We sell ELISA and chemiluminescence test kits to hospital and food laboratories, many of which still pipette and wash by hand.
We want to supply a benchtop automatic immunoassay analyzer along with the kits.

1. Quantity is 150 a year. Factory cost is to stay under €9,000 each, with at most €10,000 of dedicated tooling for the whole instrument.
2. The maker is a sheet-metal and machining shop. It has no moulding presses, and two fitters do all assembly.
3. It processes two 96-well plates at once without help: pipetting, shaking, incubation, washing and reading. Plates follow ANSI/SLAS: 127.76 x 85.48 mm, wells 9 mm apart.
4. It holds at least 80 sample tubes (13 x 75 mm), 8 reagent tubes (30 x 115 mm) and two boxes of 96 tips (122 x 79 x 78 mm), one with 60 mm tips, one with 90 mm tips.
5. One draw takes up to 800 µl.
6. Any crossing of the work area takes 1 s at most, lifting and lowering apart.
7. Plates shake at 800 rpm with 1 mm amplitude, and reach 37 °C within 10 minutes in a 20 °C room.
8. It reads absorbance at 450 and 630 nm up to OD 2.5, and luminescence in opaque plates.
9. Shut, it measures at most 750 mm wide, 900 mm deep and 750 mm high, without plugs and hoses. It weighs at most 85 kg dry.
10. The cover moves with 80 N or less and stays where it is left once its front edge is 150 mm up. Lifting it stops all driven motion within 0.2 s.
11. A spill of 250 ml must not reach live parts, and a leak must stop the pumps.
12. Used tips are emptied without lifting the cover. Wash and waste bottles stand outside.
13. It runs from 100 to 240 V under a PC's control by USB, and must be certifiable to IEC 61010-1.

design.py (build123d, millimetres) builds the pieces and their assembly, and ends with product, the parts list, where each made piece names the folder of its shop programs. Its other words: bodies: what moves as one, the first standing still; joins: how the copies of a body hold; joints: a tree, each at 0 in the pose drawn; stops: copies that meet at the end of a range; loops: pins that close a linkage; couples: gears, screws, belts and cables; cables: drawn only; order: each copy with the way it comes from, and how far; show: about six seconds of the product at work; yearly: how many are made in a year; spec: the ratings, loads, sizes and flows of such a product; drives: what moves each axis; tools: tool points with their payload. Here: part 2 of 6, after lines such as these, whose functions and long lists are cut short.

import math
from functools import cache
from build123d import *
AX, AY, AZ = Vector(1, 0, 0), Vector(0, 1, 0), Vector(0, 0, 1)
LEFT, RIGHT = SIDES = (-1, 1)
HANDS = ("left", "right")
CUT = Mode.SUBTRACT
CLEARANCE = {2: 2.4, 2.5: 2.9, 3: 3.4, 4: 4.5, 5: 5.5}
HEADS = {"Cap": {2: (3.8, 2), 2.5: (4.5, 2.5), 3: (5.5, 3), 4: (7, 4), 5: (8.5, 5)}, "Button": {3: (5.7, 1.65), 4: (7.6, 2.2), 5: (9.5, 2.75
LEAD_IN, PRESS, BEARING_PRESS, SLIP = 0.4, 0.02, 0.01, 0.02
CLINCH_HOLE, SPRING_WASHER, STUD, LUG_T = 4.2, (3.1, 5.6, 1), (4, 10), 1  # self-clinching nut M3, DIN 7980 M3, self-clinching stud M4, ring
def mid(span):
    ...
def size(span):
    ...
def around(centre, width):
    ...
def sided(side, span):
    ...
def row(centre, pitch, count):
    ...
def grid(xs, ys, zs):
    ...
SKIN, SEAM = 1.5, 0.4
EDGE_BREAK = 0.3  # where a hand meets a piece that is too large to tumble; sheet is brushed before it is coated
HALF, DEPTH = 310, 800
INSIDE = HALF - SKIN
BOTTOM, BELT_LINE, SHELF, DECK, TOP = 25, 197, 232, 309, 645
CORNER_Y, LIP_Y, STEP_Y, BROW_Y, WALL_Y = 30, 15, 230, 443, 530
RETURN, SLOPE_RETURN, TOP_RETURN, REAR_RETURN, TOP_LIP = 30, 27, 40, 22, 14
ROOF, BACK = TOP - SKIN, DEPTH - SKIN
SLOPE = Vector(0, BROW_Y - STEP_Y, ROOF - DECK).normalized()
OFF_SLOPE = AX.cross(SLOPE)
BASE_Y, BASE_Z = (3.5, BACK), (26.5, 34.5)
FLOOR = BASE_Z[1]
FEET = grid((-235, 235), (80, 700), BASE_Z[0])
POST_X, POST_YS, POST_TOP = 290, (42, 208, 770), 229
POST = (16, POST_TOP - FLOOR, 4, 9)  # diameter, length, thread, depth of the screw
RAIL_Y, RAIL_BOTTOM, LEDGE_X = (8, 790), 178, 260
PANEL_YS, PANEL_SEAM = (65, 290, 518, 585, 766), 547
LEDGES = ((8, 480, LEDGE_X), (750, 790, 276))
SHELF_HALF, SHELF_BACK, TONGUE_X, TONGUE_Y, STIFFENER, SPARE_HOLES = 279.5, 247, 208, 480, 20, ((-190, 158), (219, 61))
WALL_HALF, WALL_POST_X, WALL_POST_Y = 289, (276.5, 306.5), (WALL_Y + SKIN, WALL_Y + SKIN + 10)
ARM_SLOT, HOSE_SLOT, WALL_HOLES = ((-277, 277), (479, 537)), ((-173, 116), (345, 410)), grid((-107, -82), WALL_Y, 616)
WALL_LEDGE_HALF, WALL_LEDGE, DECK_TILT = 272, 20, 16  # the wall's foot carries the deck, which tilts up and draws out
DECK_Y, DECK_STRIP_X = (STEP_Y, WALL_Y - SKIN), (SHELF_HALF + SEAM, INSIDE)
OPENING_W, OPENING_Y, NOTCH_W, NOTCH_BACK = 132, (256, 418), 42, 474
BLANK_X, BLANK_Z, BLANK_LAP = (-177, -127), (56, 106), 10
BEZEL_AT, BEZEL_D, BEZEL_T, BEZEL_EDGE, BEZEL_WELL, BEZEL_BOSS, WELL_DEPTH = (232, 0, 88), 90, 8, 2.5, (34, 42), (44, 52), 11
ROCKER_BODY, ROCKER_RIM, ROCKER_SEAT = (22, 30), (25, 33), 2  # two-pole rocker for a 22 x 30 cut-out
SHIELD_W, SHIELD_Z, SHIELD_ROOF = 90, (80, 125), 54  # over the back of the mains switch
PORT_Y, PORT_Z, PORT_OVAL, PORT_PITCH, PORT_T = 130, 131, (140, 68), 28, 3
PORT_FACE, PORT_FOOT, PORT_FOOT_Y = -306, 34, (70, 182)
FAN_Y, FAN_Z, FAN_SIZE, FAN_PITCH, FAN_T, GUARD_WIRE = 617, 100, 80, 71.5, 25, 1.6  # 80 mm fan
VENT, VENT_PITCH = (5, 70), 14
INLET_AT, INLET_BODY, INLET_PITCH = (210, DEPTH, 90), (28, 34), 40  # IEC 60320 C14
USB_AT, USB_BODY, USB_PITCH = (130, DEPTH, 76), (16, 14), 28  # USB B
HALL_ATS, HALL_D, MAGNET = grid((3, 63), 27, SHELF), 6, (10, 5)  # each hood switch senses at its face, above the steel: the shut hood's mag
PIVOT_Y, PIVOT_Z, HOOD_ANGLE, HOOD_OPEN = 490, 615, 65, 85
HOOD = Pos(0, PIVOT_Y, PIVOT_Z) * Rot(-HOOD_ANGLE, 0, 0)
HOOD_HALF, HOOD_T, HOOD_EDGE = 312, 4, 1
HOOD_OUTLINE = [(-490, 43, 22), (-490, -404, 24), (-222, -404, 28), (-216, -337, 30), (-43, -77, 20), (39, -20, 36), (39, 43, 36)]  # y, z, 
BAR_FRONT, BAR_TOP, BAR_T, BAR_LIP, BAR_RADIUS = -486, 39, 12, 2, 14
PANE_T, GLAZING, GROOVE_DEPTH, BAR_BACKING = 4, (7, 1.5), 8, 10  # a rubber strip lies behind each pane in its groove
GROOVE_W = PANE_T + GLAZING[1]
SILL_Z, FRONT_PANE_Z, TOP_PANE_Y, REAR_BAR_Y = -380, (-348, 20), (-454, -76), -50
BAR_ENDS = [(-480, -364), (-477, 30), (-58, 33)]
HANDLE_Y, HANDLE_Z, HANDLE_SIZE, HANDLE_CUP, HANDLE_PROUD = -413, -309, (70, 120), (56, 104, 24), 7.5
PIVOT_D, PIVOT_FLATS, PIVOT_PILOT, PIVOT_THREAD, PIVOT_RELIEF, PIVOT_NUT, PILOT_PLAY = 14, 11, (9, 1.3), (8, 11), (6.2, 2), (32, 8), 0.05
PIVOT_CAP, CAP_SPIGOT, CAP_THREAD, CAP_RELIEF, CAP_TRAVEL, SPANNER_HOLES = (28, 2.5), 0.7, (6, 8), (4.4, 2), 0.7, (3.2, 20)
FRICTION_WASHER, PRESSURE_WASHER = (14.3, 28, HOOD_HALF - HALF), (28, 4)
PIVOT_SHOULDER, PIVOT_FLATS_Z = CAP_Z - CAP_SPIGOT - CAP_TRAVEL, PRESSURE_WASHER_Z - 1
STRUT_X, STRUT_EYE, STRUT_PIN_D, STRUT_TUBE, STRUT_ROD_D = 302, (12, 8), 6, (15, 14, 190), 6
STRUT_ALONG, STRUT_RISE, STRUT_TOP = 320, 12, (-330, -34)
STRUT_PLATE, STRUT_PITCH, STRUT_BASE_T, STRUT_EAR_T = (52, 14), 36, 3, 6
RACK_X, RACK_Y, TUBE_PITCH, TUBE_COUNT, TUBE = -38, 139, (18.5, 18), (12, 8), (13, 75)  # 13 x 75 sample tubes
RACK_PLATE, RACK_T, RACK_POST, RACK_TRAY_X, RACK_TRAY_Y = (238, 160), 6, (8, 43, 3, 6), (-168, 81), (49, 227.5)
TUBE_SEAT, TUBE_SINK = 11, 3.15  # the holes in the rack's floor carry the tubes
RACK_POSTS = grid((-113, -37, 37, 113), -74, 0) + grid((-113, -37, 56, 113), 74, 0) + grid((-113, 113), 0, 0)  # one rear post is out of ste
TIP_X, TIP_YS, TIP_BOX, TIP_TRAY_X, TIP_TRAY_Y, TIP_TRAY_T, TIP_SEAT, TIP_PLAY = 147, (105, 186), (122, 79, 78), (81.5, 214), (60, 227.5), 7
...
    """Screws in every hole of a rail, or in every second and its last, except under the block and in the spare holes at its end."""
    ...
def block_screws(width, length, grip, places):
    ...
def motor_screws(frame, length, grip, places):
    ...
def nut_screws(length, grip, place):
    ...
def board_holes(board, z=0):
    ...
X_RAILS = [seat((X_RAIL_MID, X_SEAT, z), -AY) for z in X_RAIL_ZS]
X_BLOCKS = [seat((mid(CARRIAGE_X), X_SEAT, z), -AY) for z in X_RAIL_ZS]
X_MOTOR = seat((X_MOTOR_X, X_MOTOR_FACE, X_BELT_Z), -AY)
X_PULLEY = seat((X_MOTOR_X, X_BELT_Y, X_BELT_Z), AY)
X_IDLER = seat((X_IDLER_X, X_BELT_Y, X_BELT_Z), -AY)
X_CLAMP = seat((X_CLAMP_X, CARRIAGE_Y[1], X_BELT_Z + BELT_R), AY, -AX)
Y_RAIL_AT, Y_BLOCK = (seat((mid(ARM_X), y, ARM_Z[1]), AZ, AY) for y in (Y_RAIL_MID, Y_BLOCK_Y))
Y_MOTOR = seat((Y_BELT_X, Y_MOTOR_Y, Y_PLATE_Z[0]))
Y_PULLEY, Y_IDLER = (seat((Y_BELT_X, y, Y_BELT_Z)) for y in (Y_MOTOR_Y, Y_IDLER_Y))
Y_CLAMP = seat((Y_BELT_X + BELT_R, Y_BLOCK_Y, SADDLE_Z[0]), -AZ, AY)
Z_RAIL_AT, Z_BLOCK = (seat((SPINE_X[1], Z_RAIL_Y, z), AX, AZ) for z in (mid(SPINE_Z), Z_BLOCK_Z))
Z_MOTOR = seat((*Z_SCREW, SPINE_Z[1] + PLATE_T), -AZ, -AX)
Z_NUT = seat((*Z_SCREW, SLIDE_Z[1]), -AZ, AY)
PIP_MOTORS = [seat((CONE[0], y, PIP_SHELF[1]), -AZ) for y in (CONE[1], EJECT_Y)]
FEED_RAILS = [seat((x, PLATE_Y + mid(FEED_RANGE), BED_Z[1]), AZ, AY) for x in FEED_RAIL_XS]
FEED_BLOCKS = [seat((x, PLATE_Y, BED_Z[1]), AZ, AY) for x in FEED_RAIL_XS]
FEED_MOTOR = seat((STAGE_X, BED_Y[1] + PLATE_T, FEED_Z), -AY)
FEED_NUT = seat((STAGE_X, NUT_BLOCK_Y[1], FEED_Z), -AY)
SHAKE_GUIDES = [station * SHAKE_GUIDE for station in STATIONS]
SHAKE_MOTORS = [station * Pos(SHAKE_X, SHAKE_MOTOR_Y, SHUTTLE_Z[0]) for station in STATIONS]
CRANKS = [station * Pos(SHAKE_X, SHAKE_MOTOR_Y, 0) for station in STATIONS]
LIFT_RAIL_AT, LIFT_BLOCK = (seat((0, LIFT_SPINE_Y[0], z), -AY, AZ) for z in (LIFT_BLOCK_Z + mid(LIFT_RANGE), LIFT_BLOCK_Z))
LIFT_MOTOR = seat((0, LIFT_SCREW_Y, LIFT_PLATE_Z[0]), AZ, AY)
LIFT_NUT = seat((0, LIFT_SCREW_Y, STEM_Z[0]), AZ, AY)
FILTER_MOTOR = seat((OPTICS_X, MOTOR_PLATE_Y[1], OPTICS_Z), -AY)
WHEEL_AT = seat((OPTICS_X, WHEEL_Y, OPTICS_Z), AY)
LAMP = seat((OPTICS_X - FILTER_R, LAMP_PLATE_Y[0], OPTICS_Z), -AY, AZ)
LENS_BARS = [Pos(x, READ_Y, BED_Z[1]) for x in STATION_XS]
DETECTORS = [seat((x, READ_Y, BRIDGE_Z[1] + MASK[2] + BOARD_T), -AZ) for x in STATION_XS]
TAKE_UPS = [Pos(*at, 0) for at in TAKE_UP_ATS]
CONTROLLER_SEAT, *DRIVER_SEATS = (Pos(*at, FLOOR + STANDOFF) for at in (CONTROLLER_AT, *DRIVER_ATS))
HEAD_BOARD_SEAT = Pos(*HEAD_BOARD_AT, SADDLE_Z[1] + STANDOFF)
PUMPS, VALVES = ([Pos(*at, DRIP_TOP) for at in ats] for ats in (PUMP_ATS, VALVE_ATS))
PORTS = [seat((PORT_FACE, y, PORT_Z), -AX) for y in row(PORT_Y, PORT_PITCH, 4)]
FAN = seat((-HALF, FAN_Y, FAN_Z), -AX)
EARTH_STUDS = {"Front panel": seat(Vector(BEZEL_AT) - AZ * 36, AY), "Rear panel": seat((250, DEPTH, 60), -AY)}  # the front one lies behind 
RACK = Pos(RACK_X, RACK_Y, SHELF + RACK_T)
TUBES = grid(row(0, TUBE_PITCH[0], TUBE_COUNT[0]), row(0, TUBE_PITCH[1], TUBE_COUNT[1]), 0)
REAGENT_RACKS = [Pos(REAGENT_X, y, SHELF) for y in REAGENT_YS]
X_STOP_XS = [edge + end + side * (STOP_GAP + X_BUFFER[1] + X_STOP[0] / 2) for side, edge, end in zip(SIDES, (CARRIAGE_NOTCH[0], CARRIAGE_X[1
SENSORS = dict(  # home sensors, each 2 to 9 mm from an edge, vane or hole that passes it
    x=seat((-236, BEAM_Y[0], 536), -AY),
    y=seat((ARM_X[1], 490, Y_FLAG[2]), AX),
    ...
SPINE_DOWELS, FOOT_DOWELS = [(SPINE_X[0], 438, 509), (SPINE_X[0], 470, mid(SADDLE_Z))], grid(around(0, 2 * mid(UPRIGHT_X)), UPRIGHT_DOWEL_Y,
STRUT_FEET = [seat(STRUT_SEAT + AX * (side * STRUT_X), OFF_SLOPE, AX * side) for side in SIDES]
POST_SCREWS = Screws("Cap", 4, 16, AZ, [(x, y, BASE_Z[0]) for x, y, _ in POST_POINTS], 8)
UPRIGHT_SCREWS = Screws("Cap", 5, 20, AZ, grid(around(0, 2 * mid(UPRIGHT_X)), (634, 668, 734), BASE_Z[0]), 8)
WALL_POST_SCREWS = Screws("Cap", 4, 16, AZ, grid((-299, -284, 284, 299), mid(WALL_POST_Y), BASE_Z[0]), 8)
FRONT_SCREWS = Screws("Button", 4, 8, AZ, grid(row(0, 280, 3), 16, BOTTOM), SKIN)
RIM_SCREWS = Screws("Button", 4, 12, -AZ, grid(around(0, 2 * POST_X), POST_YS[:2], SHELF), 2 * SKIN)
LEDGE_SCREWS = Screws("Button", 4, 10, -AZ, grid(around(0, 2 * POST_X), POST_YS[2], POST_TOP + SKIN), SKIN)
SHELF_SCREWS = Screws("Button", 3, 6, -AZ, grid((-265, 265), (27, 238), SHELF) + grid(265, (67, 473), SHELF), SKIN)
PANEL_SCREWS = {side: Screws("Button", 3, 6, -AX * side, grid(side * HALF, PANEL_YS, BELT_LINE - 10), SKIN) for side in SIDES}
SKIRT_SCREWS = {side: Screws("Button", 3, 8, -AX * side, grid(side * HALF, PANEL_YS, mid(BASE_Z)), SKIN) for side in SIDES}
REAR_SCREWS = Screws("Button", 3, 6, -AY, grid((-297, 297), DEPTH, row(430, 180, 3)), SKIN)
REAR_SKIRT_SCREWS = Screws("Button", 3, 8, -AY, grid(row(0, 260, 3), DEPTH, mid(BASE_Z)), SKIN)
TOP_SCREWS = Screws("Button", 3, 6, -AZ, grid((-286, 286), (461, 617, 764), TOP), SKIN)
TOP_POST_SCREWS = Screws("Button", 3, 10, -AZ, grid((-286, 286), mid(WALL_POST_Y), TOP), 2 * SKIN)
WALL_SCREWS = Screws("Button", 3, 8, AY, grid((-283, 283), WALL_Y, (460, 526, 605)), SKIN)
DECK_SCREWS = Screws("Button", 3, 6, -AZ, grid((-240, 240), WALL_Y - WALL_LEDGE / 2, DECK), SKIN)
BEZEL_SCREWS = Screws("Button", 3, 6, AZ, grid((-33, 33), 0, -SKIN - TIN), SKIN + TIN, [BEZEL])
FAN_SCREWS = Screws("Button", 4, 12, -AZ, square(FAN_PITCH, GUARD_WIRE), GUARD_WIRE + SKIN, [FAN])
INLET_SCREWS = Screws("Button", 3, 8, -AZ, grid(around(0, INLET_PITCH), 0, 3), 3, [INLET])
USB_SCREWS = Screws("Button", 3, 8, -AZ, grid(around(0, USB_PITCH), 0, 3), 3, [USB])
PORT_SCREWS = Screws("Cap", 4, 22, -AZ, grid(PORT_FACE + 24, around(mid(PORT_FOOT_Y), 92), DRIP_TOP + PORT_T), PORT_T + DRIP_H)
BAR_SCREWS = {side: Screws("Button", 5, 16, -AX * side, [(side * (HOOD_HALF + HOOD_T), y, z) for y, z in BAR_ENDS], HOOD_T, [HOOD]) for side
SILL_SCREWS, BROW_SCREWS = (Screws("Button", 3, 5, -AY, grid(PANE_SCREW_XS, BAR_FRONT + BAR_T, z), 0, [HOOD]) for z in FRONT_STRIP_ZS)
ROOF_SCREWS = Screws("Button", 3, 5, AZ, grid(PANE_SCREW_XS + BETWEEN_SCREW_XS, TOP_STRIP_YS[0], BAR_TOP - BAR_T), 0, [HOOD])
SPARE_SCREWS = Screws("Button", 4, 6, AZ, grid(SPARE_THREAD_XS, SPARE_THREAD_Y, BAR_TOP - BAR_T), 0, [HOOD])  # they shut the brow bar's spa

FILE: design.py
STRUT_FOOT_SCREWS = Screws("Button", 3, 8, -AZ, grid(-13, around(0, STRUT_PITCH), STRUT_BASE_T), STRUT_BASE_T, STRUT_FEET)
STRUT_PLATE_SCREWS = {side: Screws("Button", 4, 10, -AX * side, grid(side * (HOOD_HALF + HOOD_T + 1.5), around(STRUT_TOP[0], STRUT_PITCH), STRUT_TOP[1]), HOOD_T + 1.5, [HOOD]) for side in SIDES}
RACK_TRAY_SCREWS = Screws("Button", 3, 10, -AZ, grid([x + dx for x in row(RACK_X, 76, 3) for dx in (-11, 11)], RACK_TRAY_Y[0] + 5.5, SHELF + RACK_T) + grid(RACK_TRAY_X[0] + 5.5, [y + dy for y in row(RACK_Y, 74, 2) for dy in (-11, 11)], SHELF + RACK_T), RACK_T)
RACK_LOW_SCREWS = Screws("Cap", 3, 12, AZ, RACK_POSTS, RACK_T, [RACK])
RACK_TOP_SCREWS = Screws("Button", 3, 12, -AZ, [(x, y, 2 * RACK_T + RACK_POST[1]) for x, y, _ in RACK_POSTS], RACK_T, [RACK])
TIP_TRAY_SCREWS = Screws("Button", 3, 5, AZ, grid(TIP_X, TIP_YS, SHELF - SKIN), SKIN)
CHUTE_SCREWS = Screws("Button", 3, 8, AZ, [(CHUTE_AT[0] + s * 11, CHUTE_AT[1] + s * 11, SHELF - SKIN) for s in SIDES], SKIN)
REAGENT_LOW_SCREWS = Screws("Cap", 3, 14, AZ, [(x, y, -SKIN) for x, y, _ in REAGENT_POSTS], SKIN + REAGENT_FOOT[2], REAGENT_RACKS)
REAGENT_TOP_SCREWS = Screws("Button", 3, 8, -AZ, [(x, y, REAGENT_FOOT[2] + REAGENT_POST[1] + REAGENT_STRIP[2]) for x, y, _ in REAGENT_POSTS], REAGENT_STRIP[2], REAGENT_RACKS)
KNOB_SCREW = Screws("Button", 4, 8, AX, [(INSIDE, mid(DRAWER_Y), FLOOR + 100)], SKIN)
BEAM_SCREWS = Screws("Cap", 5, 25, AY, grid(around(0, 2 * mid(UPRIGHT_X)), BEAM_Y[0], (484, 536, 591)), size(BEAM_Y))
BAFFLE_SCREWS = Screws("Button", 3, 6, AY, grid(around(0, 2 * mid(UPRIGHT_X)), BEAM_Y[1] - TIN, around(mid(BAFFLE_Z), 100)), TIN)
X_RAIL_SCREWS = rail_screws(15, X_RAIL, -mid(X_RANGE), X_RAILS)
X_STOP_SCREWS = Screws("Cap", 5, 20, -AY, grid(X_STOP_XS, BEAM_Y[1], X_RAIL_ZS[0]), BEAM_Y[1] - X_SEAT)
X_BLOCK_SCREWS = block_screws(15, 12, size(CARRIAGE_Y) + SPRING_WASHER[2], X_BLOCKS)
X_MOTOR_SCREWS = motor_screws(23, 10, X_MOTOR_FACE - BEAM_Y[0], [X_MOTOR])
X_IDLER_SCREW = Screws("Button", 4, 20, -AZ, [(0, 0, IDLER_SLEEVE[1] - IDLER_RISE)], IDLER_SLEEVE[1], [X_IDLER])
X_CLAMP_SCREWS, Y_CLAMP_SCREWS = (Screws("Cap", 3, 14, AZ, grid(around(0, CLAMP_PITCH), CLAMP_OFFSET, -8), 8, [at]) for at in (X_CLAMP, Y_CLAMP))
X_SET_SCREW = Screws("Set", 3, 5, -AX, [(NEMA[23]["shaft"] / 2 - SHAFT_FLAT + 5, 0, -(PULLEY_W + PULLEY_HUB[1]) / 2)], 0, [X_PULLEY])
Y_SET_SCREW = Screws("Set", 3, 5, -AX, [(NEMA[17]["shaft"] / 2 - SHAFT_FLAT + 5, 0, -(PULLEY_W + PULLEY_HUB[1]) / 2)], 0, [Y_PULLEY])
HANGER_SCREWS = Screws("Button", 3, 8, AY, grid(mid(HANGER_X), CARRIAGE_Y[0] - SKIN, (560, 576)), SKIN)
TRAY_SCREWS = Screws("Button", 3, 8, -AY, grid(row(mid(TRAY_X), 180, 3), TRAY_Y[0] + SKIN, TRAY_Z[1] - 7), SKIN)
ROOT_SCREWS = Screws("Cap", 5, 20, -AY, grid(mid(ARM_X), CARRIAGE_Y[1], (484, 536)), size(CARRIAGE_Y))
Y_RAIL_SCREWS = rail_screws(12, Y_RAIL, Y_BLOCK_Y - Y_RAIL_MID, [Y_RAIL_AT], step=1)
Y_BLOCK_SCREWS = block_screws(12, 12, size(SADDLE_Z) + SPRING_WASHER[2], [Y_BLOCK])
Y_PLATE_SCREWS = Screws("Cap", 3, 20, AX, grid(ARM_X[0], around(Y_MOTOR_Y, 14), mid(Y_PLATE_Z)), size(ARM_X))
Y_MOTOR_SCREWS = motor_screws(17, 10, PLATE_T, [Y_MOTOR])
IDLER_BLOCK_SCREWS = Screws("Cap", 4, 16, AX, grid(ARM_X[1] - 10, Y_IDLER_Y, (488, 500)), 10)  # sunk, clear of the flat cables
Y_IDLER_SCREW = Screws("Button", 4, 20, -AZ, [(Y_BELT_X, Y_IDLER_Y, IDLER_TOP)], IDLER_TOP - IDLER_SEAT)
IDLER_CAP_SCREWS = Screws("Cap", 3, 16, -AZ, grid(IDLER_X[0] + IDLER_POST / 2, around(mid(IDLER_Y), IDLER_CAP_PITCH), IDLER_TOP - IDLER_CAP_SINK), IDLER_TOP - IDLER_CAP_SINK - IDLER_SEAT)  # sunk: the saddle passes over them
CHANNEL_SCREWS = Screws("Button", 3, 8, AZ, grid(mid(ARM_X), row(290, 210, 3), ARM_Z[0] - SKIN), SKIN)
SPINE_SCREWS = Screws("Button", 4, 16, -AX, grid(SPINE_X[1], (438, 458), mid(SADDLE_Z)), size(SPINE_X))
CHEEK_SCREW = Screws("Button", 4, 12, -AX, [(SPINE_X[1], 448, 510)], size(SPINE_X))
Z_RAIL_SCREWS = rail_screws(12, Z_RAIL, Z_BLOCK_Z - mid(SPINE_Z), [Z_RAIL_AT], spare=1)
Z_BLOCK_SCREWS = block_screws(12, 20, 17, [Z_BLOCK])
Z_PLATE_SCREWS = Screws("Cap", 3, 12, -AZ, grid(mid(SPINE_X), (471, 481), SPINE_Z[1] + PLATE_T), PLATE_T)
Z_FOOT_SCREWS = Screws("Button", 3, 12, AZ, grid(mid(SPINE_X), (435, 460), SPINE_Z[0] - PLATE_T), PLATE_T)
Z_MOTOR_SCREWS = motor_screws(17, 10, PLATE_T, [Z_MOTOR])
Z_NUT_SCREWS = nut_screws(35, size(SLIDE_Z), Z_NUT)
COVER_SCREWS = Screws("Button", 3, 6, AY, grid(mid(SPINE_X), HEAD_Y[0] - COVER_T, (372, 490)), COVER_T)
HEAD_BACK_SCREWS = Screws("Button", 3, 6, -AY, grid(mid(SPINE_X), HEAD_Y[1] + COVER_T, (392, 515)), COVER_T)
PIP_SCREWS = Screws("Button", 3, 8, -AX, grid(PIP_X[0] + 2, Z_RAIL_Y, around(Z_BLOCK_Z, 14)), 2)
PIP_MOTOR_SCREWS = Screws("Cap", 2, 30, AZ, [(s * NEMA[8]["holes"] / 2, s * NEMA[8]["holes"] / 2, -PIP_MOTOR) for s in SIDES], PIP_MOTOR, PIP_MOTORS)
PIP_COVER_SCREWS = Screws("Button", 3, 6, -AX, grid(PIP_X[1] + COVER_T, mid(PIP_Y), (mid(PIP_FLOOR), mid(PIP_SHELF))), COVER_T)
PIP_FRONT_SCREW = Screws("Button", 3, 6, AY, [(CONE[0], PIP_Y[0] - COVER_T, mid(PIP_FLOOR))], COVER_T)
BED_SCREWS = Screws("Cap", 4, 16, -AZ, [(x, y, BED_Z[1]) for x, y, _ in BED_POSTS], size(BED_Z))
FEED_RAIL_SCREWS = rail_screws(12, FEED_RAIL, -mid(FEED_RANGE), FEED_RAILS)
FEED_BLOCK_SCREWS = block_screws(12, 10, size(SHUTTLE_Z) + SPRING_WASHER[2], FEED_BLOCKS)
FEED_PLATE_SCREWS = Screws("Cap", 4, 16, -AY, grid(around(STAGE_X, 122), BED_Y[1] + PLATE_T, mid(BED_Z)), PLATE_T)
FEED_MOTOR_SCREWS = motor_screws(17, 10, PLATE_T, [FEED_MOTOR])
FEED_TRAY_SCREWS = Screws("Button", 3, 8, AZ, grid(FEED_TRAY_X[1] + 11, around(mid(FEED_TRAY_Y), 150), BED_Z[0] - SKIN), SKIN)
FEED_HANGER_SCREWS = Screws("Button", 3, 6, AZ, grid(STAGE_X, around(PLATE_Y, 10), SHUTTLE_Z[0] - SKIN), SKIN)
NUT_BLOCK_SCREWS = Screws("Cap", 3, 12, -AZ, grid(around(STAGE_X, 18), mid(NUT_BLOCK_Y), SHUTTLE_Z[1]), size(SHUTTLE_Z))
FEED_NUT_SCREWS = nut_screws(20, size(NUT_BLOCK_Y), FEED_NUT)
SHAKE_RAIL_SCREWS = Screws("Cap", 3, 10, AZ, grid(rail_holes(12, SHAKE_RAIL), 0, -PLATE_T), PLATE_T, SHAKE_GUIDES)
SHAKE_MOTOR_SCREWS = motor_screws(11, 10, PLATE_T, SHAKE_MOTORS)
CRANK_SCREWS = Screws("Set", 3, 5, -AX, [(NEMA[11]["shaft"] / 2 - SHAFT_FLAT + 5, 0, CRANK_Z[0] + 4)], 0, CRANKS)
NEST_SCREWS = Screws("Cap", 3, 12, -AZ, grid(around(SHAKE_X, 20), around(SHAKE_RAIL_Y, 20), NEST_Z[0] + 9), 9, STATIONS)
LENS_SCREWS = Screws("Cap", 3, 12, -AZ, grid(around(0, LENS_PITCH), 0, 6), 6, LENS_BARS)
PILLAR_LOW_SCREWS = Screws("Cap", 4, 16, AZ, [(x, y, BED_Z[0]) for x, y, _ in PILLARS], size(BED_Z))
PILLAR_TOP_SCREWS = Screws("Cap", 4, 14, -AZ, [(x, y, BRIDGE_Z[1]) for x, y, _ in PILLARS], size(BRIDGE_Z))
LIFT_SPINE_SCREWS = Screws("Button", 4, 14, AZ, grid((-14, 14), mid(LIFT_SPINE_Y), BRIDGE_Z[0]), size(BRIDGE_Z))
LIFT_RAIL_SCREWS = Screws("Cap", 3, 12, AZ, grid(rail_holes(12, LIFT_RAIL), 0, -size(LIFT_SPINE_Y)), size(LIFT_SPINE_Y), [LIFT_RAIL_AT])
LIFT_PLATE_SCREWS = Screws("Cap", 3, 14, -AY, grid((-7, 7), LIFT_SPINE_Y[1], mid(LIFT_PLATE_Z)), size(LIFT_SPINE_Y))
LIFT_MOTOR_SCREWS = motor_screws(17, 10, PLATE_T, [LIFT_MOTOR])
LIFT_BLOCK_SCREWS = block_screws(12, 10, STEM_FLANGE[1], [LIFT_BLOCK])
LIFT_NUT_SCREWS = nut_screws(35, size(STEM_Z), LIFT_NUT)
CRADLE_SCREWS = Screws("Button", 3, 8, AY, grid(0, CRADLE_Y[1] - 2, around(mid(STEM_Z), 16)), 2)
BLANKING_SCREWS = Screws("Button", 3, 5, AY, grid((-40, 40), CRADLE_Y[0], (418, 440)))  # they shut the cradle's spare holes
MANIFOLD_SCREWS = Screws("Cap", 3, 20, -AZ, grid((-33, 33), ELBOW_YS[0], MANIFOLD_Z[1] + HOLDER_BAR), HOLDER_BAR)
PLUGS = {side: Screws("Set", 5, 10, -AX * side, [(side * MANIFOLD_HALF, y, z) for y, z in GALLERIES]) for side in SIDES}  # sealed with PTFE tape
TROUGH_SCREWS = Screws("Button", 3, 6, AZ, grid((-30, 30), mid(TROUGH_Y), DECK - SKIN), SKIN)
DOCK_SCREWS = Screws("Button", 3, 8, AY, grid(around(PROBE_X, 38), WALL_Y - 4, (420, 433)), 4)
TAKE_UP_SCREWS = Screws("Button", 4, 20, -AZ, grid((-25, 25), TAKE_UP_LEG - 8, DRIP_TOP + SKIN), SKIN + DRIP_H, TAKE_UPS)
PAN_SCREWS = Screws("Button", 4, 8, -AZ, grid((-100, 90), around(mid(PAN_Y), size(PAN_Y) - 15), PAN_TOP), PAN_RIM_T)  # the front ones are reached between shelf and bed
OPTICS_SCREWS = Screws("Cap", 4, 16, AZ, grid(around(mid(OPTICS_PLATE_X), 64), (mid(LAMP_PLATE_Y), mid(MOTOR_PLATE_Y)), BASE_Z[0]), 8)
FILTER_MOTOR_SCREWS = motor_screws(17, 12, size(MOTOR_PLATE_Y), [FILTER_MOTOR])
WHEEL_SCREW = Screws("Set", 3, 5, -AX, [(NEMA[17]["shaft"] / 2 - SHAFT_FLAT + 5, 0, WHEEL[1] + WHEEL[3] / 2)], 0, [WHEEL_AT])
LAMP_SCREWS = Screws("Cap", 3, 10, -AZ, grid((-21, 21), 0, 3), 3, [LAMP])
PSU_SCREWS = Screws("Cap", 4, 12, AZ, grid(around(PSU_AT[0], PSU_HOLES[0]), around(PSU_AT[1], PSU_HOLES[1]), BASE_Z[0]), 8)
PMT_SCREWS = Screws("Cap", 3, 12, AZ, grid(PMT_AT[0], around(PMT_AT[1], 50), BASE_Z[0]), 8)
PUMP_SCREWS = Screws("Cap", 4, 22, -AZ, grid(0, around(0, PUMP_PITCH), 4), 4 + DRIP_H, PUMPS)
VALVE_SCREWS = Screws("Cap", 3, 20, -AZ, grid(0, around(0, VALVE_PITCH), 3), 3 + DRIP_H, VALVES)
EARTH_SCREWS = Screws("Cap", 4, 8, -AZ, [Vector(at) + AZ * LUG_T for at in (EARTH_AT, BOND_AT)], LUG_T)
HOUSING_SCREWS = Screws("Cap", 4, 8, -AZ, grid(HOUSING_X[0] - 8, around(mid(HOUSING_Y), 90), FLOOR + TIN), TIN)
SENSOR_SCREWS = {name: Screws("Button", 3, 6, -AZ, [(-5, 0, 2)], 2, [at]) for name, at in SENSORS.items()}
CONTROLLER_SCREWS = Screws("Button", 3, 6, -AZ, board_holes(CONTROLLER, BOARD_T) + grid(0, (-13, 30), BOARD_T), BOARD_T, [CONTROLLER_SEAT])
DRIVER_SCREWS = Screws("Button", 3, 6, -AZ, board_holes(DRIVER, BOARD_T) + grid(18, (-43, 20), BOARD_T), BOARD_T, DRIVER_SEATS)
HEAD_BOARD_SCREWS = Screws("Button", 3, 6, -AZ, board_holes(HEAD_BOARD, BOARD_T), BOARD_T, [HEAD_BOARD_SEAT])
DETECTOR_SCREWS = Screws("Cap", 3, 14, AZ, grid(around(0, DETECTOR_PITCH), 0, 0), BOARD_T + MASK[2], DETECTORS)


def nut_seats(*groups, side=0):
    """Where the screws' self-clinching nuts stand behind their sheet; side keeps those of the left or the right."""
    return [s * Pos(0, 0, -group.grip - SKIN) * Rot(180, 0, 0) for group in groups for s in group.seats if side * s.position.X >= 0]


CLINCH_NUTS = {
    **{f"{hand.title()} side rail": nut_seats(SHELF_SCREWS, PANEL_SCREWS[side], side=side) for hand, side in zip(HANDS, SIDES)},
    **{f"{hand.title()} cheek": nut_seats(TOP_SCREWS, REAR_SCREWS, STRUT_FOOT_SCREWS, side=side) for hand, side in zip(HANDS, SIDES)},
    "Shelf": nut_seats(RACK_TRAY_SCREWS), "Wall": nut_seats(DECK_SCREWS, DOCK_SCREWS), "Rear panel": nut_seats(INLET_SCREWS, USB_SCREWS),
}
WASHER_SEATS = {name: [s * Pos(0, 0, -SPRING_WASHER[2]) for s in group.seats] for name, group in (("x", X_BLOCK_SCREWS), ("y", Y_BLOCK_SCREWS), ("feed", FEED_BLOCK_SCREWS))}


def clinch(sheet):
    for at in CLINCH_NUTS[sheet]:
        drill(CLINCH_HOLE, [at.position], -at.z_axis.direction, SKIN)


def stud_hole(sheet):
    drill(STUD[0], [EARTH_STUDS[sheet].position], EARTH_STUDS[sheet].z_axis.direction, SKIN)


def standoff_feet(*groups):
    return [s.position - AZ * (BOARD_T + STANDOFF) for group in groups for s in group.seats]

# ---- Case
def make_base_plate(edge=EDGE_BREAK):
    with BuildPart() as part:
        block(around(0, 2 * INSIDE), BASE_Y, BASE_Z, r=2)
        clear(POST_SCREWS, UPRIGHT_SCREWS, WALL_POST_SCREWS, OPTICS_SCREWS, PSU_SCREWS, PMT_SCREWS)
        tap(FRONT_SCREWS, PORT_SCREWS, PUMP_SCREWS, VALVE_SCREWS, EARTH_SCREWS, HOUSING_SCREWS, TAKE_UP_SCREWS, through=size(BASE_Z))
        tap(*SKIRT_SCREWS.values(), REAR_SKIRT_SCREWS)
        drill(8, FEET, AZ, size(BASE_Z))
        drill(3, standoff_feet(CONTROLLER_SCREWS, DRIVER_SCREWS), -AZ, size(BASE_Z))
        drill(PAN_POST[2], [(x, y, FLOOR) for x, y, _ in PAN_SCREWS.points], -AZ, size(BASE_Z))
        break_edges(part, edge, size(BASE_Z))
        if edge:
            chamfer([rim for hole in part.faces().sort_by(Axis.Z)[0].inner_wires() for rim in hole.edges()], edge)
        bore(DOWEL[0] - PRESS, [(x, y, BASE_Z[0]) for x, y, _ in FOOT_DOWELS], AZ, size(BASE_Z))
    return part.part


def post(d, length, thread, depth):
    with BuildPart() as part:
        spun([(0, 0), *eased(d, 0, length), (0, length)])
        blind_thread(thread, [(0, 0, 0)], AZ, depth)
        blind_thread(thread, [(0, 0, length)], -AZ, depth)
    return part.part


def make_post():
    return post(*POST)


def make_wall_post():
    with BuildPart() as part:
        block(around(0, size(WALL_POST_X)), around(0, size(WALL_POST_Y)), (FLOOR, ROOF - SKIN))
        blind_thread(4, [(x - mid(WALL_POST_X), 0, FLOOR) for x, _, _ in WALL_POST_SCREWS.points if x > 0], AZ, 8)
        blind_thread(3, [(TOP_POST_SCREWS.points[1][0] - mid(WALL_POST_X), 0, ROOF - SKIN)], -AZ, 7)
        drill(3, [(x - mid(WALL_POST_X), -size(WALL_POST_Y) / 2, z) for x, _, z in WALL_SCREWS.points if x > 0], AY, size(WALL_POST_Y))
    return part.part


def side_rail(side):
    x, top = side * INSIDE, POST_TOP + SKIN
    with BuildPart() as part:
        block(sided(side, (INSIDE - SKIN, INSIDE)), RAIL_Y, (RAIL_BOTTOM, top - 2 * SKIN))
        for y0, y1, reach in LEDGES:
            flange((x, y0, top), (x, y1, top), AZ, -AX * side, INSIDE - reach, relieved=(y0 > RAIL_Y[0], y1 < RAIL_Y[1]))
        drill(CLEARANCE[4], grid(side * POST_X, POST_YS, top), -AZ, SKIN)
        clinch(f"{HANDS[side > 0].title()} side rail")
    return part.part


def make_left_side_rail():
    return side_rail(LEFT)


def make_right_side_rail():
    return side_rail(RIGHT)


def cheek(side, edge):
    x, inward, front, low = side * HALF, -AX * side, CORNER_Y + SEAM, BELT_LINE + SEAM
    knee, brow, back_off = Vector(x, STEP_Y, DECK), Vector(x, BROW_Y, ROOF), 2 * SKIN + 0.2
    with BuildPart() as part:
        prism([(front, low), (BACK, low), (BACK, ROOF), (BROW_Y, ROOF), (STEP_Y, DECK), (STEP_Y, SHELF), (front, SHELF)], AX, sided(side, (INSIDE, HALF)))
        flange((x, front, SHELF), (x, STEP_Y - 1.2 * SKIN, SHELF), AZ, inward, RETURN, relieved=(False, True))
        flange(knee + SLOPE * 3.5, brow - SLOPE * 2, OFF_SLOPE, inward, SLOPE_RETURN, relieved=(True, False))
        flange(brow + AY * 2, (x, BACK - back_off, ROOF), AZ, inward, TOP_RETURN)
        flange((x, BACK, ROOF - back_off), (x, BACK, low), AY, inward, REAR_RETURN)
        drill(PIVOT_PILOT[0], [(x, PIVOT_Y, PIVOT_Z)], inward, SKIN)
        clear(RIM_SCREWS, TOP_POST_SCREWS)
        clinch(f"{HANDS[side > 0].title()} cheek")
        break_edges(part, edge, shortest=SLOPE_RETURN)
    return part.part


def make_left_cheek(edge=EDGE_BREAK):
    return cheek(LEFT, edge)


def make_right_cheek(edge=EDGE_BREAK):
    return cheek(RIGHT, edge)


def make_front_panel(edge=EDGE_BREAK):
    half, rise = HALF - 2 * SKIN - 0.2, 2 * SKIN + 0.2
    with BuildPart() as part:
        block(around(0, 2 * HALF), (0, SKIN), (BOTTOM, SHELF))
        for side in SIDES:
            flange((side * HALF, 0, BOTTOM + rise), (side * HALF, 0, SHELF - rise), AX * side, AY, CORNER_Y)
        flange((-half, 0, SHELF), (half, 0, SHELF), AZ, AY, CORNER_Y)
        flange((-half, 0, BOTTOM), (half, 0, BOTTOM), -AZ, AY, CORNER_Y - 4)
        block(around(0, 2 * (HALF - RETURN)), (LIP_Y, CORNER_Y), (SHELF - SKIN, SHELF), CUT)
        block(BLANK_X, (0, SKIN), BLANK_Z, CUT, r=1, along=AY)
        block(around(BEZEL_AT[0], BEZEL_BOSS[0] + 1), (0, SKIN), around(BEZEL_AT[2], BEZEL_BOSS[1] + 1), CUT, r=4, along=AY)
        clear(FRONT_SCREWS, BEZEL_SCREWS)
        stud_hole("Front panel")
        break_edges(part, edge)
    return part.part


def make_blank():
    with BuildPart() as part:
        block(around(0, size(BLANK_X) + 2 * BLANK_LAP), around(0, size(BLANK_Z) + 2 * BLANK_LAP), (0, SKIN), r=3)
    return part.part


def make_shelf(edge=EDGE_BREAK):
    front, stiff = LIP_Y + SEAM, LEDGE_X - 3
    with BuildPart() as part:
        prism([(-SHELF_HALF, front), (SHELF_HALF, front), (SHELF_HALF, TONGUE_Y), (TONGUE_X, TONGUE_Y), (TONGUE_X, SHELF_BACK), (-SHELF_HALF, SHELF_BACK)], AZ, (SHELF - SKIN, SHELF))
        flange((-stiff, front, SHELF), (stiff, front, SHELF), -AY, -AZ, STIFFENER, relieved=(True, True))
        flange((-stiff, SHELF_BACK, SHELF), (TONGUE_X - 8, SHELF_BACK, SHELF), AY, -AZ, STIFFENER, relieved=(True, True))
        clear(SHELF_SCREWS, TIP_TRAY_SCREWS, CHUTE_SCREWS, REAGENT_LOW_SCREWS)
        clinch("Shelf")
        drill(CHUTE_BORE, [(*CHUTE_AT, SHELF)], -AZ, SKIN)
        drill(5.5, [(*at, SHELF) for at in SPARE_HOLES], -AZ, SKIN)
        drill(HALL_D + 0.2, HALL_ATS, -AZ, SKIN)
        break_edges(part, edge)
    return part.part


def deck_section(x):
    block(x, DECK_Y, (DECK - SKIN, DECK))
    flange((x[0], STEP_Y, DECK), (x[1], STEP_Y, DECK), -AY, -AZ, DECK - SHELF)


def make_deck(edge=EDGE_BREAK):
    """It passes between the cheeks' returns, and comes out for cleaning with its two screws."""
    skin = (DECK - SKIN, DECK)
    with BuildPart() as part:
        deck_section(around(0, 2 * SHELF_HALF))
        for x in STATION_XS:
            block(around(x, OPENING_W), OPENING_Y, skin, CUT, r=2)
            block(around(x, NOTCH_W), (mid(OPENING_Y), NOTCH_BACK), skin, CUT, r=2)
        block(around(REAGENT_X, REAGENT_SLOT[0]), REAGENT_SLOT[1], skin, CUT, r=2)
        clear(TROUGH_SCREWS, DECK_SCREWS)
        break_edges(part, edge)
    return part.part


def make_deck_strip():
    """Stitch-welded to a cheek from below."""
    with BuildPart() as part:
        deck_section(around(0, size(DECK_STRIP_X)))
    return part.part


def make_wall():
    skin, low = (WALL_Y, WALL_Y + SKIN), DECK - 2 * SKIN
    with BuildPart() as part:
        block(around(0, 2 * WALL_HALF), skin, (low, ROOF - SKIN - SEAM), r=1, along=AY)
        flange((-WALL_LEDGE_HALF, skin[1], low), (WALL_LEDGE_HALF, skin[1], low), -AZ, -AY, WALL_LEDGE, relieved=(True, True))
        for x, z in (ARM_SLOT, HOSE_SLOT):
            block(x, skin, z, CUT, r=2, along=AY)
        drill(5.5, WALL_HOLES, AY, SKIN)
        drill(FAIRLEAD_TAIL[0] + 1.5, [(PROBE_X, WALL_Y, FIBRE_Z)], AY, SKIN)
        clear(WALL_SCREWS)
        clinch("Wall")
    return part.part


def make_top_cover(edge=EDGE_BREAK):
    half = HALF - TOP_RETURN - 1
    with BuildPart() as part:
        block(around(0, 2 * HALF), (BROW_Y, DEPTH), (ROOF, TOP), r=1)
        flange((-half, BROW_Y, TOP), (half, BROW_Y, TOP), -AY, -AZ, TOP_LIP, relieved=(True, True))
        clear(TOP_SCREWS, TOP_POST_SCREWS)
        break_edges(part, edge)
    return part.part


def make_rear_panel(edge=EDGE_BREAK):
    skin = (BACK, DEPTH)
    with BuildPart() as part:
        block(around(0, 2 * HALF), skin, (BOTTOM, ROOF - SEAM), r=1, along=AY)
        for (x, _, z), (wide, high) in ((INLET_AT, INLET_BODY), (USB_AT, USB_BODY)):
            block(around(x, wide + 0.6), skin, around(z, high + 0.6), CUT, r=1, along=AY)
        for x in row(-90, VENT_PITCH, 14):
            block(around(x, VENT[0]), skin, around(FAN_Z, VENT[1]), CUT, r=VENT[0] / 2, along=AY)
        clear(REAR_SCREWS, REAR_SKIRT_SCREWS)
        clinch("Rear panel")
        stud_hole("Rear panel")
        break_edges(part, edge)
    return part.part


def service_panel(side, y):
    skin = sided(side, (INSIDE, HALF))
    block(skin, y, (BOTTOM, BELT_LINE), r=1, along=AX)
    clear(PANEL_SCREWS[side], SKIRT_SCREWS[side])
    return skin


def make_left_panel(edge=EDGE_BREAK):
    with BuildPart() as part:
        skin = service_panel(LEFT, (CORNER_Y + SEAM, PANEL_SEAM - SEAM))
        block(skin, around(PORT_Y, PORT_OVAL[0]), around(PORT_Z, PORT_OVAL[1]), CUT, r=PORT_OVAL[1] / 2, along=AX)
        break_edges(part, edge)
    return part.part


def make_fan_panel(edge=EDGE_BREAK):
    with BuildPart() as part:
        service_panel(LEFT, (PANEL_SEAM + SEAM, BACK - SEAM))
        drill(FAN_SIZE - 4, [FAN.position], AX, SKIN)
        clear(FAN_SCREWS)
        break_edges(part, edge)
    return part.part


def make_right_panel(edge=EDGE_BREAK):
    with BuildPart() as part:
        skin = service_panel(RIGHT, (CORNER_Y + SEAM, BACK - SEAM))
        block(skin, around(mid(DRAWER_Y), size(DRAWER_Y) + 1), (FLOOR, FLOOR + DRAWER_H + 1), CUT, along=AX)
        break_edges(part, edge)
    return part.part


def make_port_bracket():
    y0, y1 = around(PORT_Y, PORT_OVAL[0] + 10)
    waist = DRIP_TOP + 20
    with BuildPart() as part:
        prism([(PORT_FOOT_Y[0], DRIP_TOP), (PORT_FOOT_Y[1], DRIP_TOP), (PORT_FOOT_Y[1], waist), (y1, waist + 15), (y1, RAIL_BOTTOM - 5, 3), (y0, RAIL_BOTTOM - 5, 3), (y0, waist + 15), (PORT_FOOT_Y[0], waist)], AX, (PORT_FACE, PORT_FACE + PORT_T))
        flange((PORT_FACE, PORT_FOOT_Y[0], DRIP_TOP), (PORT_FACE, PORT_FOOT_Y[1], DRIP_TOP), -AZ, AX, PORT_FOOT, PORT_T)
        drill(10.2, [at.position for at in PORTS], AX, PORT_T)
        clear(PORT_SCREWS)
    return part.part


def make_bezel():
    with BuildPart() as part:
        Cylinder(BEZEL_D / 2, BEZEL_T, align=(Align.CENTER, Align.CENTER, Align.MIN))
        chamfer(part.edges().sort_by(Axis.Z)[-1], BEZEL_EDGE)
        floor = BEZEL_T - WELL_DEPTH
        block(around(0, BEZEL_BOSS[0]), around(0, BEZEL_BOSS[1]), (floor - ROCKER_SEAT, 0), r=5)
        block(around(0, BEZEL_WELL[0]), around(0, BEZEL_WELL[1]), (floor, BEZEL_T), CUT, r=3.5)
        block(around(0, ROCKER_BODY[0] + 0.2), around(0, ROCKER_BODY[1] + 0.2), (floor - ROCKER_SEAT, floor), CUT, r=2)
        tap(BEZEL_SCREWS, own=True)
    return part.part


def make_switch_shield():
    """A roof that sheds a spill from the shelf's front seam clear of the mains switch and its tabs."""
    (left, right), (low, top), skin = around(BEZEL_AT[0], SHIELD_W), SHIELD_Z, (SKIN, SKIN + TIN)
    with BuildPart() as part:
        block((left, right), skin, SHIELD_Z)
        block(around(BEZEL_AT[0], BEZEL_BOSS[0] + 1), skin, around(BEZEL_AT[2], BEZEL_BOSS[1] + 1), CUT, r=4, along=AY)
        flange((left, SKIN, top), (right, SKIN, top), AZ, AY, SHIELD_ROOF, TIN)
        clear(BEZEL_SCREWS)
    return part.part


def make_spill_pan():
    """Lies under the bed's slot and ends, and keeps what runs off the plate stage from the boards and the supply."""
    wide, long = (size(span) - 2 * rim for span, rim in zip((PAN_X, PAN_Y), PAN_RIMS))
    wall, inside = PAN_WALL_T, PAN_TOP - PAN_DEPTH
    with BuildPart() as part:
        block(PAN_X, PAN_Y, (PAN_TOP - PAN_RIM_T, PAN_TOP), r=1)
        for top, low, grown, mode, rim_r, floor_r in ((PAN_TOP - PAN_RIM_T, inside - PAN_T, wall, Mode.ADD, 3, 4 + PAN_T), (PAN_TOP, inside, 0, CUT, 3 + wall, 4)):
            with BuildSketch(Plane.XY.offset(top)) as basin:
                with Locations((mid(PAN_X), mid(PAN_Y))):
                    RectangleRounded(wide + 2 * grown, long + 2 * grown, 20 + grown)
            extrude(basin.sketch, low - top, taper=PAN_DRAFT, mode=mode)
            rim, floor = (part.faces().filter_by(Plane.XY).filter_by_position(Axis.Z, z - 0.1, z + 0.1)[0] for z in (top, low))
            fillet(rim.inner_wires()[0].edges(), rim_r)
            fillet(part.faces().filter_by(Plane.XY).sort_by_distance(floor.center())[0].edges(), floor_r)
        clear(PAN_SCREWS)
    return part.part


def basin(outline, take_ups):
    """A tray on the base. What is screwed down through it stands on an island, so that no screw hole lies under a spill."""
    with BuildSketch(Plane.XY.offset(FLOOR)) as plan:
        Polygon(*[c[:2] for c in outline], align=None)
        for x, y, r in outline:
            fillet(plan.vertices().sort_by_distance((x, y, 0))[0], r)
    with BuildSketch(Plane.XY.offset(DRIP_TOP)) as hollow:
        offset(plan.sketch_local, -DRIP_RIM)
    extrude(plan.sketch, DRIP_H)
    extrude(hollow.sketch, DRIP_FLOOR - DRIP_H, mode=CUT)
    for x, y in take_ups:
        block(around(x, TAKE_UP_W - 20), (y, y + TAKE_UP_LEG), (FLOOR, DRIP_TOP), r=3)


def make_drip_tray():
    (left, right), (front, back), (notch, near, far), (r, s), high = DRIP_X, DRIP_Y, DRIP_NOTCH, DRIP_RADII, (FLOOR, DRIP_TOP)
    outline = [(left, front, r), (right, front, r), (right, back, r), (DRIP_ARM_X, back, s), (DRIP_ARM_X, DRIP_BACK, r), (left, DRIP_BACK, r), (left, far, r), (-notch, far, s), (-notch, near, s), (left, near, r)]
    with BuildPart() as part:
        basin(outline, TAKE_UP_ATS[:1])
        for x, y in PUMP_ATS:
            block(around(x, 40), around(y, PUMP_PITCH + 12), high, r=4)
        block(around(VALVE_ATS[0][0], 20), (VALVE_ATS[0][1] - 20, VALVE_ATS[1][1] + 20), high, r=3)
        prism([(left, PORT_FOOT_Y[0]), (PORT_FACE + PORT_FOOT, PORT_FOOT_Y[0], 3), (PORT_FACE + PORT_FOOT, PORT_FOOT_Y[1], 3), (left, PORT_FOOT_Y[1])], AZ, high)
        clear(PUMP_SCREWS, VALVE_SCREWS, PORT_SCREWS, TAKE_UP_SCREWS)
    return part.part


def make_side_tray():
    (left, right), (notch, _, far), near, (r, s) = SIDE_TRAY_X, DRIP_NOTCH, SIDE_TRAY_NOTCH, DRIP_RADII
    outline = [(left, SIDE_TRAY_FRONT, r), (right, SIDE_TRAY_FRONT, r), (right, near, r), (notch, near, s), (notch, far, s), (right, far, r), (right, DRIP_BACK, r), (left, DRIP_BACK, r)]
    with BuildPart() as part:
        basin(outline, TAKE_UP_ATS[1:])
        clear(TAKE_UP_SCREWS)
    return part.part


def make_bin_housing():
    """Guides the drawer, and keeps a hand from the mains switch and the supply when it is out."""
    (x, end), (front, back) = HOUSING_X, HOUSING_Y
    with BuildPart() as part:
        block((x, x + TIN), HOUSING_Y, (FLOOR, HOUSING_TOP))
        for y, out in ((front, -AY), (back, AY)):
            flange((x, y, FLOOR), (x, y, HOUSING_TOP), out, AX, end - x, TIN)
        flange((x + TIN, front + 10, FLOOR), (x + TIN, back - 10, FLOOR), -AZ, -AX, HOUSING_FOOT, TIN, relieved=(True, True))
        clear(HOUSING_SCREWS)
    return part.part


def make_bin_drawer(edge=EDGE_BREAK):
    """Carries the bin for used tips; its front shuts the panel, and a magnet holds its back."""
    (back, front), (near, far), gap = DRAWER_X, DRAWER_Y, 2 * SKIN + 0.2
    with BuildPart() as part:
        block(DRAWER_X, DRAWER_Y, (FLOOR, FLOOR + SKIN))
        flange((front, near, FLOOR), (front, far, FLOOR), AX, AZ, DRAWER_H)
        flange((back, near + gap, FLOOR), (back, far - gap, FLOOR), -AX, AZ, DRAWER_RIM)
        for y, out in ((near, -AY), (far, AY)):
            flange((back + gap, y, FLOOR), (front - 6 * SKIN, y, FLOOR), out, AZ, DRAWER_RIM, relieved=(False, True))
        clear(KNOB_SCREW)
        break_edges(part, edge)
    return part.part


# ---- Hood
def make_hood_side():
    """Of aluminium, which alcohol does not craze: a crack at the pivot could drop the hood."""
    with BuildPart() as part:
        prism(HOOD_OUTLINE, AX, (0, HOOD_T))
        chamfer(part.faces().filter_by(Axis.X).edges(), HOOD_EDGE)
        block((0, HOOD_T), around(HANDLE_Y, HANDLE_CUP[0] + 0.4), around(HANDLE_Z, HANDLE_CUP[1] + 0.4), CUT, r=6, along=AX)
        drill(PIVOT_D + 0.2, [(0, 0, 0)], AX, HOOD_T)
        drill(CLEARANCE[5], [(0, y, z) for y, z in BAR_ENDS], AX, HOOD_T)
        drill(CLEARANCE[4], grid(0, around(STRUT_TOP[0], STRUT_PITCH), STRUT_TOP[1]), AX, HOOD_T)
    return part.part


GROOVE_Y = (BAR_FRONT + BAR_LIP, BAR_FRONT + BAR_LIP + GROOVE_W)
GROOVE_Z = (BAR_TOP - BAR_LIP - GROOVE_W, BAR_TOP - BAR_LIP)
BAR_BACK, BAR_UNDER, BAR_SPAN = BAR_FRONT + BAR_T, BAR_TOP - BAR_T, (-HOOD_HALF, HOOD_HALF)


def hood_bar(section, end, *clamps, blind=()):
    """An extruded bar with a groove for each pane, tapped at both ends and for the screws that press the glazing strips."""
    with BuildPart() as part:
        prism(section, AX, BAR_SPAN)
        for side in SIDES:
            blind_thread(5, [(side * HOOD_HALF, *end)], -AX * side, BAR_SCREWS[side].length - HOOD_T)
        tap(*clamps, own=True, through=BAR_T - BAR_LIP - GROOVE_W)
        tap(*blind, own=True)
    return part.part


def make_sill_bar():
    root = FRONT_PANE_Z[0]
    lip, backing = root + GROOVE_DEPTH, root + GROOVE_DEPTH + BAR_BACKING
    return hood_bar([(BAR_FRONT, SILL_Z, 2), (BAR_BACK, SILL_Z, 2), (BAR_BACK, backing, 1), (GROOVE_Y[1], backing, 1), (GROOVE_Y[1], root), (GROOVE_Y[0], root), (GROOVE_Y[0], lip, 0.5), (BAR_FRONT, lip, 0.5)], BAR_ENDS[0], SILL_SCREWS)


def make_brow_bar():
    low, far = FRONT_PANE_Z[1], TOP_PANE_Y[0]
    lip_z, lip_y = low - GROOVE_DEPTH, far + GROOVE_DEPTH
    section = [(BAR_FRONT, lip_z, 0.5), (GROOVE_Y[0], lip_z, 0.5), (GROOVE_Y[0], low), (GROOVE_Y[1], low), (GROOVE_Y[1], lip_z - BAR_BACKING, 1), (BAR_BACK, lip_z - BAR_BACKING, 1), (BAR_BACK, BAR_UNDER, 6)]
    section += [(lip_y + BAR_BACKING, BAR_UNDER, 1), (lip_y + BAR_BACKING, GROOVE_Z[0], 1), (far, GROOVE_Z[0]), (far, GROOVE_Z[1]), (lip_y, GROOVE_Z[1], 0.5), (lip_y, BAR_TOP, 0.5), (BAR_FRONT, BAR_TOP, BAR_RADIUS)]
    return hood_bar(section, BAR_ENDS[1], BROW_SCREWS, ROOF_SCREWS, blind=[SPARE_SCREWS])


def make_rear_bar():
    root, lip = TOP_PANE_Y[1], TOP_PANE_Y[1] - GROOVE_DEPTH
    return hood_bar([(lip, BAR_UNDER, 1), (REAR_BAR_Y, BAR_UNDER, 2), (REAR_BAR_Y, BAR_TOP, 2), (lip, BAR_TOP, 0.5), (lip, GROOVE_Z[1], 0.5), (root, GROOVE_Z[1]), (root, GROOVE_Z[0]), (lip, GROOVE_Z[0], 1)], BAR_ENDS[2])


def pane(width):
    with BuildPart() as part:
        block(around(0, 2 * HOOD_HALF - 1), around(0, width - 1), (0, PANE_T), r=1)
    return part.part


def make_front_pane():
    return pane(size(FRONT_PANE_Z))


def make_top_pane():
    return pane(size(TOP_PANE_Y))


def spanner_holes(t):
    drill(SPANNER_HOLES[0], grid(around(0, SPANNER_HOLES[1]), 0, 0), AZ, t)


def make_pivot_pin():
    """Its pilot locates it in the cheek, and its shoulder and nut clamp bare steel: the cheek is masked there. Its flats key the pressure washer."""
    shoulder, (pilot, pilot_h), (thread, length), (relief, relief_w) = PIVOT_SHOULDER, PIVOT_PILOT, PIVOT_THREAD, PIVOT_RELIEF
    stud = [(0, -length), (thread - 1.6, -length), (thread, 0.8 - length), (thread, -pilot_h - relief_w), (relief, -pilot_h - relief_w), (relief, -pilot_h), (pilot - 0.6, -pilot_h), (pilot - PILOT_PLAY, 0.3 - pilot_h), (pilot - PILOT_PLAY, 0)]
    with BuildPart() as part:
        spun([*stud, *eased(PIVOT_D, 0, shoulder), (0, shoulder)])
        spanner_flats(PIVOT_FLATS, PIVOT_D, (PIVOT_FLATS_Z, shoulder))
        blind_thread(CAP_THREAD[0], [(0, 0, shoulder)], -AZ, CAP_THREAD[1])
    return part.part


def make_pressure_washer():
    """Keyed to the pin, so that the outer lining rubs and the springs stand still."""
    d, t = PRESSURE_WASHER
    with BuildPart() as part:
        with BuildSketch() as hole:
            Circle((PIVOT_D + 0.2) / 2)
            Rectangle(d, PIVOT_FLATS + 0.2, mode=Mode.INTERSECT)
        rods(d, [(0, 0, 0)], AZ, t)
        extrude(hole.sketch, t, mode=CUT)
    return part.part


def make_pivot_cap():
    """Screwed in against its nylon patch until the hood takes 7 N m a side; it bottoms on nothing, so it takes up the stack's scatter and wear."""
    (d, t), (thread, length), (relief, relief_w), root = PIVOT_CAP, CAP_THREAD, CAP_RELIEF, -CAP_SPIGOT
    stem = [(0, root - length), (thread - 1.4, root - length), (thread, root - length + 0.7), (thread, root - relief_w), (relief, root - relief_w), (relief, root)]
    with BuildPart() as part:
        spun([*stem, (PIVOT_D - 0.6, root), (PIVOT_D, root + 0.3), (PIVOT_D, 0), (d, 0), (d, t - 1), (d - 2, t), (0, t)])
        spanner_holes(t)
    return part.part


def make_pivot_nut():
    (d, t), thread = PIVOT_NUT, PIVOT_THREAD[0]
    with BuildPart() as part:
        spun([(thread, 0), *eased(d, 0, t, 0.8), (thread, t)])
        spanner_holes(t)
    return part.part


def make_strut_foot():
    ear = (-STRUT_EYE[1] / 2 - STRUT_EAR_T, -STRUT_EYE[1] / 2)
    with BuildPart() as part:
        block((HALF - SLOPE_RETURN - STRUT_X, ear[1]), around(0, STRUT_PLATE[0]), (0, STRUT_BASE_T), r=8)
        block(ear, around(0, 14), (0, STRUT_RISE + 6))
        clear(STRUT_FOOT_SCREWS, own=True)
        drill(5, [(ear[0], 0, STRUT_RISE)], AX, STRUT_EAR_T)
    return part.part


def strut_plate(t, hole):
    block(around(0, STRUT_PLATE[1]), around(0, STRUT_PLATE[0]), (0, t), r=STRUT_PLATE[1] / 2)
    drill(hole, grid(0, around(0, STRUT_PITCH), 0), AZ, t)


def make_strut_plate():
    t = HOOD_HALF - STRUT_X - STRUT_EYE[1] / 2
    with BuildPart() as part:
        strut_plate(t, 4)
        drill(5, [(0, 0, 0)], AZ, t)
    return part.part


def make_strut_cap():
    with BuildPart() as part:
        strut_plate(SKIN, CLEARANCE[4])
    return part.part


# ---- Racks
def make_rack_tray():
    with BuildPart() as part:
        block(RACK_TRAY_X, RACK_TRAY_Y, (SHELF, SHELF + RACK_T), r=8)
        clear(RACK_TRAY_SCREWS)
        drill(HEADS["Cap"][3][0] + 0.7, [s.position for s in RACK_LOW_SCREWS.seats], -AZ, RACK_T)  # the rack's screw heads locate it
    return part.part


def rack_plate(hole):
    with BuildPart() as part:
        block(around(0, RACK_PLATE[0]), around(0, RACK_PLATE[1]), (0, RACK_T), r=6)
        drill(hole, TUBES, AZ, RACK_T)
        drill(CLEARANCE[3], RACK_POSTS, AZ, RACK_T)
    return part.part


def make_rack_floor():
    return rack_plate(TUBE_SEAT)


def make_rack_top():
    return rack_plate(TUBE[0] + 0.5)


def make_rack_post():
    return post(*RACK_POST)


def reagent_plate(sizes, hole):
    wide, long, t = sizes
    with BuildPart() as part:
        block(around(0, wide), around(0, long), (0, t), r=wide / 2)
        drill(hole, grid(0, row(0, REAGENT_PITCH, 3), 0), AZ, t)
        drill(CLEARANCE[3], REAGENT_POSTS, AZ, t)
    return part.part


def make_reagent_strip():
    return reagent_plate(REAGENT_STRIP, REAGENT_HOLE)


def make_reagent_foot():
    return reagent_plate(REAGENT_FOOT, REAGENT_CUP)

def make_reagent_post():
    return post(*REAGENT_POST)
